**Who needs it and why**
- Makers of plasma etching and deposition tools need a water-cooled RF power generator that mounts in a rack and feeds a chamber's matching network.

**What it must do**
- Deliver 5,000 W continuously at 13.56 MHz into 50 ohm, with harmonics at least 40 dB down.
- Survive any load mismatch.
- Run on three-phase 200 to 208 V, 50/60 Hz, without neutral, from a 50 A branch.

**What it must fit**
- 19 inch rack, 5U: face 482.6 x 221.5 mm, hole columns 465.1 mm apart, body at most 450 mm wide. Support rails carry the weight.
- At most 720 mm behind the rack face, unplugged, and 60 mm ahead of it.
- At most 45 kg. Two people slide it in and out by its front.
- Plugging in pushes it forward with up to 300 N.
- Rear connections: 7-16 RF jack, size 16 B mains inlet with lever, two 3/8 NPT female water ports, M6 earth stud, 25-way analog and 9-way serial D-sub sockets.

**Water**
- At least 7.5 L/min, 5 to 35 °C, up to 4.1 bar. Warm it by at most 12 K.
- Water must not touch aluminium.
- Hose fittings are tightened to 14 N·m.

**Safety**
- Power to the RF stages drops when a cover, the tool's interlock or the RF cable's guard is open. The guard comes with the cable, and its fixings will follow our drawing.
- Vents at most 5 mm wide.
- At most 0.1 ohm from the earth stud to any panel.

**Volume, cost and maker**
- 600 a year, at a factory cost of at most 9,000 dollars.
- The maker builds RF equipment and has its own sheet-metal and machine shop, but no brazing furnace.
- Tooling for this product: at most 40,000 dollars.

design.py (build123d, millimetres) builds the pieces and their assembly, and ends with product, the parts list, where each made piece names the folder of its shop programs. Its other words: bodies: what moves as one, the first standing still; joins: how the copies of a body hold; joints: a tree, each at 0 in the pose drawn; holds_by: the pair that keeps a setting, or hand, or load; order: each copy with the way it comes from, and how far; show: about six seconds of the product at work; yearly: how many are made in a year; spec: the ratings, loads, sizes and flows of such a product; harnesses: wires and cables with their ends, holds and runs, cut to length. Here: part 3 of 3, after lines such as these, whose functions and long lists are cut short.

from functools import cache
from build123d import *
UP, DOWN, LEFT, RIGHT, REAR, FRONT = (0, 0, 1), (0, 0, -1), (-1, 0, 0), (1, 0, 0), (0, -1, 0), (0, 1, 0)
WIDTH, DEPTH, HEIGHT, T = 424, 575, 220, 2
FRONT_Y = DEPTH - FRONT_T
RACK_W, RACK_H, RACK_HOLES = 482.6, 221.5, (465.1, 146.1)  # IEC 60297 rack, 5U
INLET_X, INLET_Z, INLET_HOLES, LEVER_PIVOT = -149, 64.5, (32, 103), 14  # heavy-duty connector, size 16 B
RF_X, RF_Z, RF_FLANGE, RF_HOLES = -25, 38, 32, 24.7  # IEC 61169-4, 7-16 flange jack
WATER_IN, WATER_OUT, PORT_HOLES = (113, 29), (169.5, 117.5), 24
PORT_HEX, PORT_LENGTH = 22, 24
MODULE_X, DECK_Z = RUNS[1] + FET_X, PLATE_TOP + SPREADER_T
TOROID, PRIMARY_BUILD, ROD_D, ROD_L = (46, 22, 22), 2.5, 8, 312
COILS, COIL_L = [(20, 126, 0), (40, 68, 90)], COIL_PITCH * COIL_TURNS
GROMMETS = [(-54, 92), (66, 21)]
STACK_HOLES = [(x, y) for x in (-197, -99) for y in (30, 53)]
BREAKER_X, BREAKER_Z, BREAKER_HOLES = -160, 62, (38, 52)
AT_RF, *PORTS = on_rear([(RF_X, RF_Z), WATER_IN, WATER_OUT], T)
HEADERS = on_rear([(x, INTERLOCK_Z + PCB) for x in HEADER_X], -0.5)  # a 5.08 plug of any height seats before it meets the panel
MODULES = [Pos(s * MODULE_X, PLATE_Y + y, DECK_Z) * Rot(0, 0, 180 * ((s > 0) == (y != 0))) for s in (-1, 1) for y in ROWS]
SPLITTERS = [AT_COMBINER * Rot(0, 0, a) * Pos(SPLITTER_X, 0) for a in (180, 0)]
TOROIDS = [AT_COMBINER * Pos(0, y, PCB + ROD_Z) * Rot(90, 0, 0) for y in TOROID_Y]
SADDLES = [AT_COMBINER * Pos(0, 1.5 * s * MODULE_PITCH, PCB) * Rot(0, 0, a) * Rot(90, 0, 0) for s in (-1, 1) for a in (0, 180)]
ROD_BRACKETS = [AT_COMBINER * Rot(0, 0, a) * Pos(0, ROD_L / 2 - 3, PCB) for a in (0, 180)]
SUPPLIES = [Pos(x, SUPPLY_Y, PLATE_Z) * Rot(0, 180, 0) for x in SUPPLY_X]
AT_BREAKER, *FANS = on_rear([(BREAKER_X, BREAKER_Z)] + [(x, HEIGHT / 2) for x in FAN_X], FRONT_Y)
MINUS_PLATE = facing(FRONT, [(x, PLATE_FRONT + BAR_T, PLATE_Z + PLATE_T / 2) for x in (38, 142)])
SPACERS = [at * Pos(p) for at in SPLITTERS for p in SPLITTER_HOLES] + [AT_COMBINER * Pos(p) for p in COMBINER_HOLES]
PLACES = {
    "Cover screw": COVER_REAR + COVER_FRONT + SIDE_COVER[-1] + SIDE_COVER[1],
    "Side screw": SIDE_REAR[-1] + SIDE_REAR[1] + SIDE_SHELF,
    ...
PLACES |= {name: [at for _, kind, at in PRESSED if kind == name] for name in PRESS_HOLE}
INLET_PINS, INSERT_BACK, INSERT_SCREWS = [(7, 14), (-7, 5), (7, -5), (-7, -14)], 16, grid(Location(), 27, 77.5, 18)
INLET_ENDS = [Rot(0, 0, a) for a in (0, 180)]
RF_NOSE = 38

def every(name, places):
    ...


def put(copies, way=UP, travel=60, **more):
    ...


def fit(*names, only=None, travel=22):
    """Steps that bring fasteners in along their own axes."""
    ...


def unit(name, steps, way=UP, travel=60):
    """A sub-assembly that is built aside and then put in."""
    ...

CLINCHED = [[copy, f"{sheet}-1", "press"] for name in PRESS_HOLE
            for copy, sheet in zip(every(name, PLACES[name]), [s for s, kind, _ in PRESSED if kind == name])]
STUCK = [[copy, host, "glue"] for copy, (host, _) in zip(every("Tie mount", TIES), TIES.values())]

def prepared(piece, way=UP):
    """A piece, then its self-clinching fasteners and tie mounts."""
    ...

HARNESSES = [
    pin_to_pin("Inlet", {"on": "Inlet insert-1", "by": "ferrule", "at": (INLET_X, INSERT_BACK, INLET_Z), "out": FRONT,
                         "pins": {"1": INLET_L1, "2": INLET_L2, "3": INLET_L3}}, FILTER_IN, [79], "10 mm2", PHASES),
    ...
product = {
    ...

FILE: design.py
    "joins": [
        *CLINCHED, *STUCK,
        ["Guard hook-1", "Rear panel-1", "weld"],  # TIG, from inside
        *[[copy, "Water tube-1", "solder"] for copy in every("Port block", PORTS)],  # silver brazed by torch
        ["Water tube-1", "Cold plate-1", "glue"],  # thermal epoxy
        *[[f"Water port-{i}", f"Port block-{i}", "glue"] for i in (1, 2)],  # high-strength thread locker
        *[[f"{name}-{i}", f"Amplifier board-{i}", how] for i in range(1, len(MODULES) + 1) for name, how in (
            ("Transistor", "solder"), ("Supply post", "solder"), ("Output winding", "solder"), ("Output core", "glue"))],
        *[[f"RF link-{i + 1}", board, "solder"] for i, at in enumerate(PLACES["RF link"]) for board in (
            f"Amplifier board-{i // 2 + 1}",
            "Combiner board-1" if abs(at.position.X) < MODULE_X else f"Splitter board-{1 + (at.position.X > 0)}")],
        *[[copy, "Combiner board-1", "solder"]
          for copy in every("Combiner winding", TOROIDS) + ["Rod bracket-1", "Rod bracket-2", "Input strap-1", "SMA jack-4"]],
        *[[f"Combiner core-{i}", f"Combiner winding-{i}", "glue"] for i in range(1, len(TOROIDS) + 1)],  # varnish
        *[[copy, "Combiner board-1", "glue"] for copy in every("Core saddle", SADDLES)],  # epoxy
        *[[f"Combiner core-{i + 1}", f"Core saddle-{i // 4 * 2 + side}", "glue"] for i in range(len(TOROIDS)) for side in (1, 2)],
        *[[copy, "Combiner rod-1", "solder"] for copy in every("Rod bracket", ROD_BRACKETS)],
        *[[copy, "Filter board-1", "solder"] for copy in ("Filter coil-1", "Filter coil-2", "Input strap-1", "Output strap-1")],
        *[[copy, "Coupler board-1", "solder"] for copy in ("Pickup loop-1", "Pickup loop-2", "Detector can-1")],
        ["Line insulator-1", "Coupler body-1", "press"],  # the line's head keeps it in when the PTFE has crept
        *[[copy, "Control board-1", "solder"] for copy in ("Serial socket-1", "Remote jack-1", "Coaxial jack-2", "SMA jack-1")],
        *[[copy, "Driver board-1", "solder"] for copy in ("SMA jack-2", "SMA jack-3")],
        *[[copy, "Interface board-1", "solder"] for copy in ("Analog socket-1", "Match socket-1", "Coaxial jack-1")],
        *[[copy, "Interlock board-1", "solder"] for copy in every("Header", HEADERS)],
        ["Jumper plug-1", "Header-1", "press"],  # held by its contact springs and a latch
        *[[copy, "Inlet insert-1", "press"]  # trapped in the insert as sold
          for copy in every("Inlet pin", INLET_PINS) + every("Inlet earth", INLET_ENDS)],
        ["Inlet seal-1", "Inlet housing-1", "glue"],  # seated on the housing's rim as sold
    ],
    "joints": [
        {"name": "lever", "type": "hinge", "on": "frame", "moves": "lever", "at": [INLET_X, -LEVER_PIVOT, INLET_Z], "axis": UP,
         "range": [0, 81], "holds_by": ["Inlet lever-1", "Inlet housing-1"]},  # friction; on a hood it locks past centre
        {"name": "breaker", "type": "hinge", "on": "frame", "moves": "toggle", "at": [BREAKER_X, FRONT_Y - 4, BREAKER_Z], "axis": RIGHT,
         "range": [0, 60], "holds_by": ["Breaker toggle-1", "Breaker-1"]},
        *[{"name": f"fan {i}", "type": "hinge", "on": "frame", "moves": f"rotor {i}", "at": at.position, "axis": REAR}
          for i, at in enumerate(FANS, 1)],
    ],
    "order": [
        *prepared("Cold plate-1"),
        *unit("water loop", [put("Water tube-1"), put(every("Port block", PORTS), REAR)], DOWN),
        *[step for i in range(1, len(MODULES) + 1) for step in unit(f"module {i}", [  # its idle current is set on the bench
            put(f"Heat spreader-{i}"), put(f"Amplifier board-{i}"), put(f"Transistor-{i}, Supply post-{i}"),
            put(f"Transistor screw-{2 * i - 1}, Transistor screw-{2 * i}"), put([f"Board screw-{4 * i - n}" for n in range(4)]),
            *unit(f"transformer {i}", [put(f"Output core-{i}"), put(f"Output winding-{i}", in_place="wound")])])],
        *fit("Spreader washer", "Spreader screw"),  # spreaders, transistors and supplies lie on thermal compound
        put(every("Deck spacer", SPACERS)),
        put(every("Splitter board", SPLITTERS)),
        *unit("combiner", [
            put("Combiner board-1"), put("SMA jack-4"), put(every("Core saddle", SADDLES)),
            *[step for i in range(1, len(TOROIDS) + 1)
              for step in unit(f"toroid {i}", [put(f"Combiner core-{i}"), put(f"Combiner winding-{i}", in_place="wound")])],
            put(every("Rod bracket", ROD_BRACKETS)), put("Combiner rod-1", FRONT, ROD_L + 20)]),
        *fit("Deck screw", "RF link"),
        put("Thermal switch-1", REAR), put("Thermal switch-2", DOWN), *fit("Thermal switch screw"),
        put(every("DC supply", SUPPLIES), DOWN),
        *unit("filter", [
            *prepared("Filter shelf-1"), put(every("Grommet", GROMMETS)),
            *unit("low-pass", [put("Filter board-1"), put(every("Filter coil", COILS), DOWN)], DOWN), *fit("Filter screw")], REAR, 200),
        *fit("Supply screw"),
        put("Input strap-1"), put("Deck screen-1", UP, 100), *fit("Screen screw"),
        {"put": ["Minus bar-1"], "path": [[0, 14, 0], [0, 0, -100]]}, put("Plus bar-1", FRONT), put("Left feed bar-1, Right feed bar-1"),
        *[{"put": every(name, MINUS_PLATE), "path": [[0, 26, 0], [0, 0, -100]]} for name in ("Return washer", "Return bolt")],
        *fit("Bus washer", "Bus screw", travel=80), *fit("Bus nut", "Post washer", "Post screw"),
        *unit("rear", [
            *prepared("Rear panel-1"), put("Guard hook-1", REAR),
            put("Interlock switch-1"), put("Switch nut-1, Switch nut-2"),
            put(["Inlet housing-1", "Inlet seal-1", "Inlet insert-1", "Inlet lever-1", *every("Inlet pin", INLET_PINS),
                 *every("Inlet earth", INLET_ENDS), *every("Insert screw", INSERT_SCREWS)], REAR),
            *[{"put": [f"Inlet screw-{i}", f"Inlet screw-{i + 2}"], "path": [[0, -10.3, 0], [0, 0, z]]} for i, z in ((1, -20), (2, 20))],
            *unit("coupler", [  # its trimmers are nulled on the bench
                put("Coupler body-1"), put("Line insulator-1", FRONT), put("RF socket-1, RF dielectric-1, RF contact-1", REAR),
                put("Coupler line-1", FRONT, 70),
                *unit("pick-up", [put("Coupler board-1"), put("Pickup loop-1, Pickup loop-2", DOWN), put("Detector can-1")]),
                *fit("RF socket screw", "Coupler screw")], FRONT, 80),
            *unit("control", [
                *prepared("Interface plate-1"),
                {"group": "lower board", "steps": [put("Control board-1"), put("Serial socket-1, Serial insert-1"),
                                                   put("Remote jack-1, Coaxial jack-2, SMA jack-1")]},
                {"put": ["@lower board"], "path": [[0, 10.2, 0], [0, 0, 80]]},
                put(every("Stack spacer", STACK_HOLES)),
                *unit("upper board", [put("Interface board-1"), put("Analog socket-1, Analog insert-1"),
                                      put("Match socket-1, Coaxial jack-1")], FRONT, 150),
                *fit("Jack post", "Stack screw", "Control screw", travel=35)], FRONT),
            *unit("interlock", [*prepared("Interlock tray-1"), put("Interlock board-1"), put(every("Header", HEADERS)),
                                *fit("Interlock screw")], FRONT),
            *unit("driver", [*prepared("Driver shelf-1"), put("Driver board-1"), put("SMA jack-2, SMA jack-3"),
                             put("Cover switch-1", REAR), put("Switch nut-3, Switch nut-4", REAR), *fit("Driver screw")], FRONT),
            *fit("Bracket screw"), put("Jumper plug-1", REAR)], REAR, 180),
        *fit("Rear screw"),
        put(every("O-ring", PORTS), REAR), put(every("Water port", PORTS), REAR),
        put("Output strap-1", DOWN, 110), *fit("Line washer", "Line screw"),
        *unit("left", [
            *prepared("Left side-1"), *prepared("Line filter-1", RIGHT), *prepared("Auxiliary supply-1", RIGHT),
            put("Cover switch-2", RIGHT), put("Switch nut-5, Switch nut-6", RIGHT),
            *unit("shelf", prepared("Mains shelf-1"), RIGHT), *fit("Mains nut", "Auxiliary screw"),
            put("Contactor-1, Fuse holder-1", DOWN), *fit("Shelf nut")], LEFT, 110),
        *unit("right", prepared("Right side-1"), RIGHT),
        *fit("Plate screw", "Side screw"),
        *unit("front", [
            *prepared("Front panel-1"),  # its fasteners are pressed in before the powder coat
            put("Handle-1, Handle-2", FRONT), *fit("Handle screw"),
            put("Breaker-1, Breaker toggle-1", REAR), put("Fan-1, Fan rotor-1", REAR), put("Fan-2, Fan rotor-2", REAR),
            put("Status board-1", REAR), *fit("Breaker screw", "Fan screw", "Fan nut", "Status screw", travel=55)], FRONT),
        put("Rack ear-1", RIGHT), put("Rack ear-2", LEFT), *fit("Ear screw"),
        put("Earth washer-1", REAR), put("Earth washer-2", REAR), put("Earth nut-1", REAR),
        *[{"put": [f"{name}-{i}"], "path": path} for name, first in (("Lock washer", 1), ("Earth nut", 2))
          for i, path in enumerate(([[22, 0, 0], [0, 0, -130]], [[22, 0, 0], [0, 0, 130]], [[0, -30, 0], [0, 0, 130]]), first)],
        {"put": ["Filter box-1"], "path": [[0, 0, -16], [0, 38, 0], [0, 0, -100]]}, *fit("Box screw"),
        put("Cover-1"), put("Cover-2", DOWN), *fit("Cover screw"),
    ],
    "harnesses": HARNESSES,
    "show": [{"move": {"lever": 81}, "seconds": 1.5}, {"move": {"lever": 50}, "seconds": 1}, {"move": {"breaker": 60}, "seconds": 0.5},
             {"light": True, "seconds": 0.5}, {"move": {"fan 1": 1440, "fan 2": 1440}, "seconds": 2.5, "steady": True}],
    "spec": {
        "size": [RACK_W, None, RACK_H], "volts": 208, "watts": 9900, "bar": 4.1, "range_c": [5, 35],
        "wetted": ["Water port-1", "Water port-2", "Port block-1", "Port block-2", "O-ring-1", "O-ring-2", "Water tube-1"],
        "mates": [["RF socket-1", "7-16 jack", [RF_X, T - RF_NOSE, RF_Z], REAR], ["Rack ear-1", "rack 19"],
                  ["Water port-1", "3/8 NPT"], ["Water port-2", "3/8 NPT"], ["Earth stud-1", "M6"]],
        "flows": [{"of": "water", "bar": 4.1, "bore": 9, "in": [WATER_IN[0], 6 - PORT_LENGTH, WATER_IN[1]],
                   "out": [WATER_OUT[0], 6 - PORT_LENGTH, WATER_OUT[1]]}],
        "loads": [{"in": "Water tube-1", "bar": 4.1}, *[{"on": f"Handle-{i}", "newtons": 230, "way": FRONT} for i in (1, 2)]],
    },
}
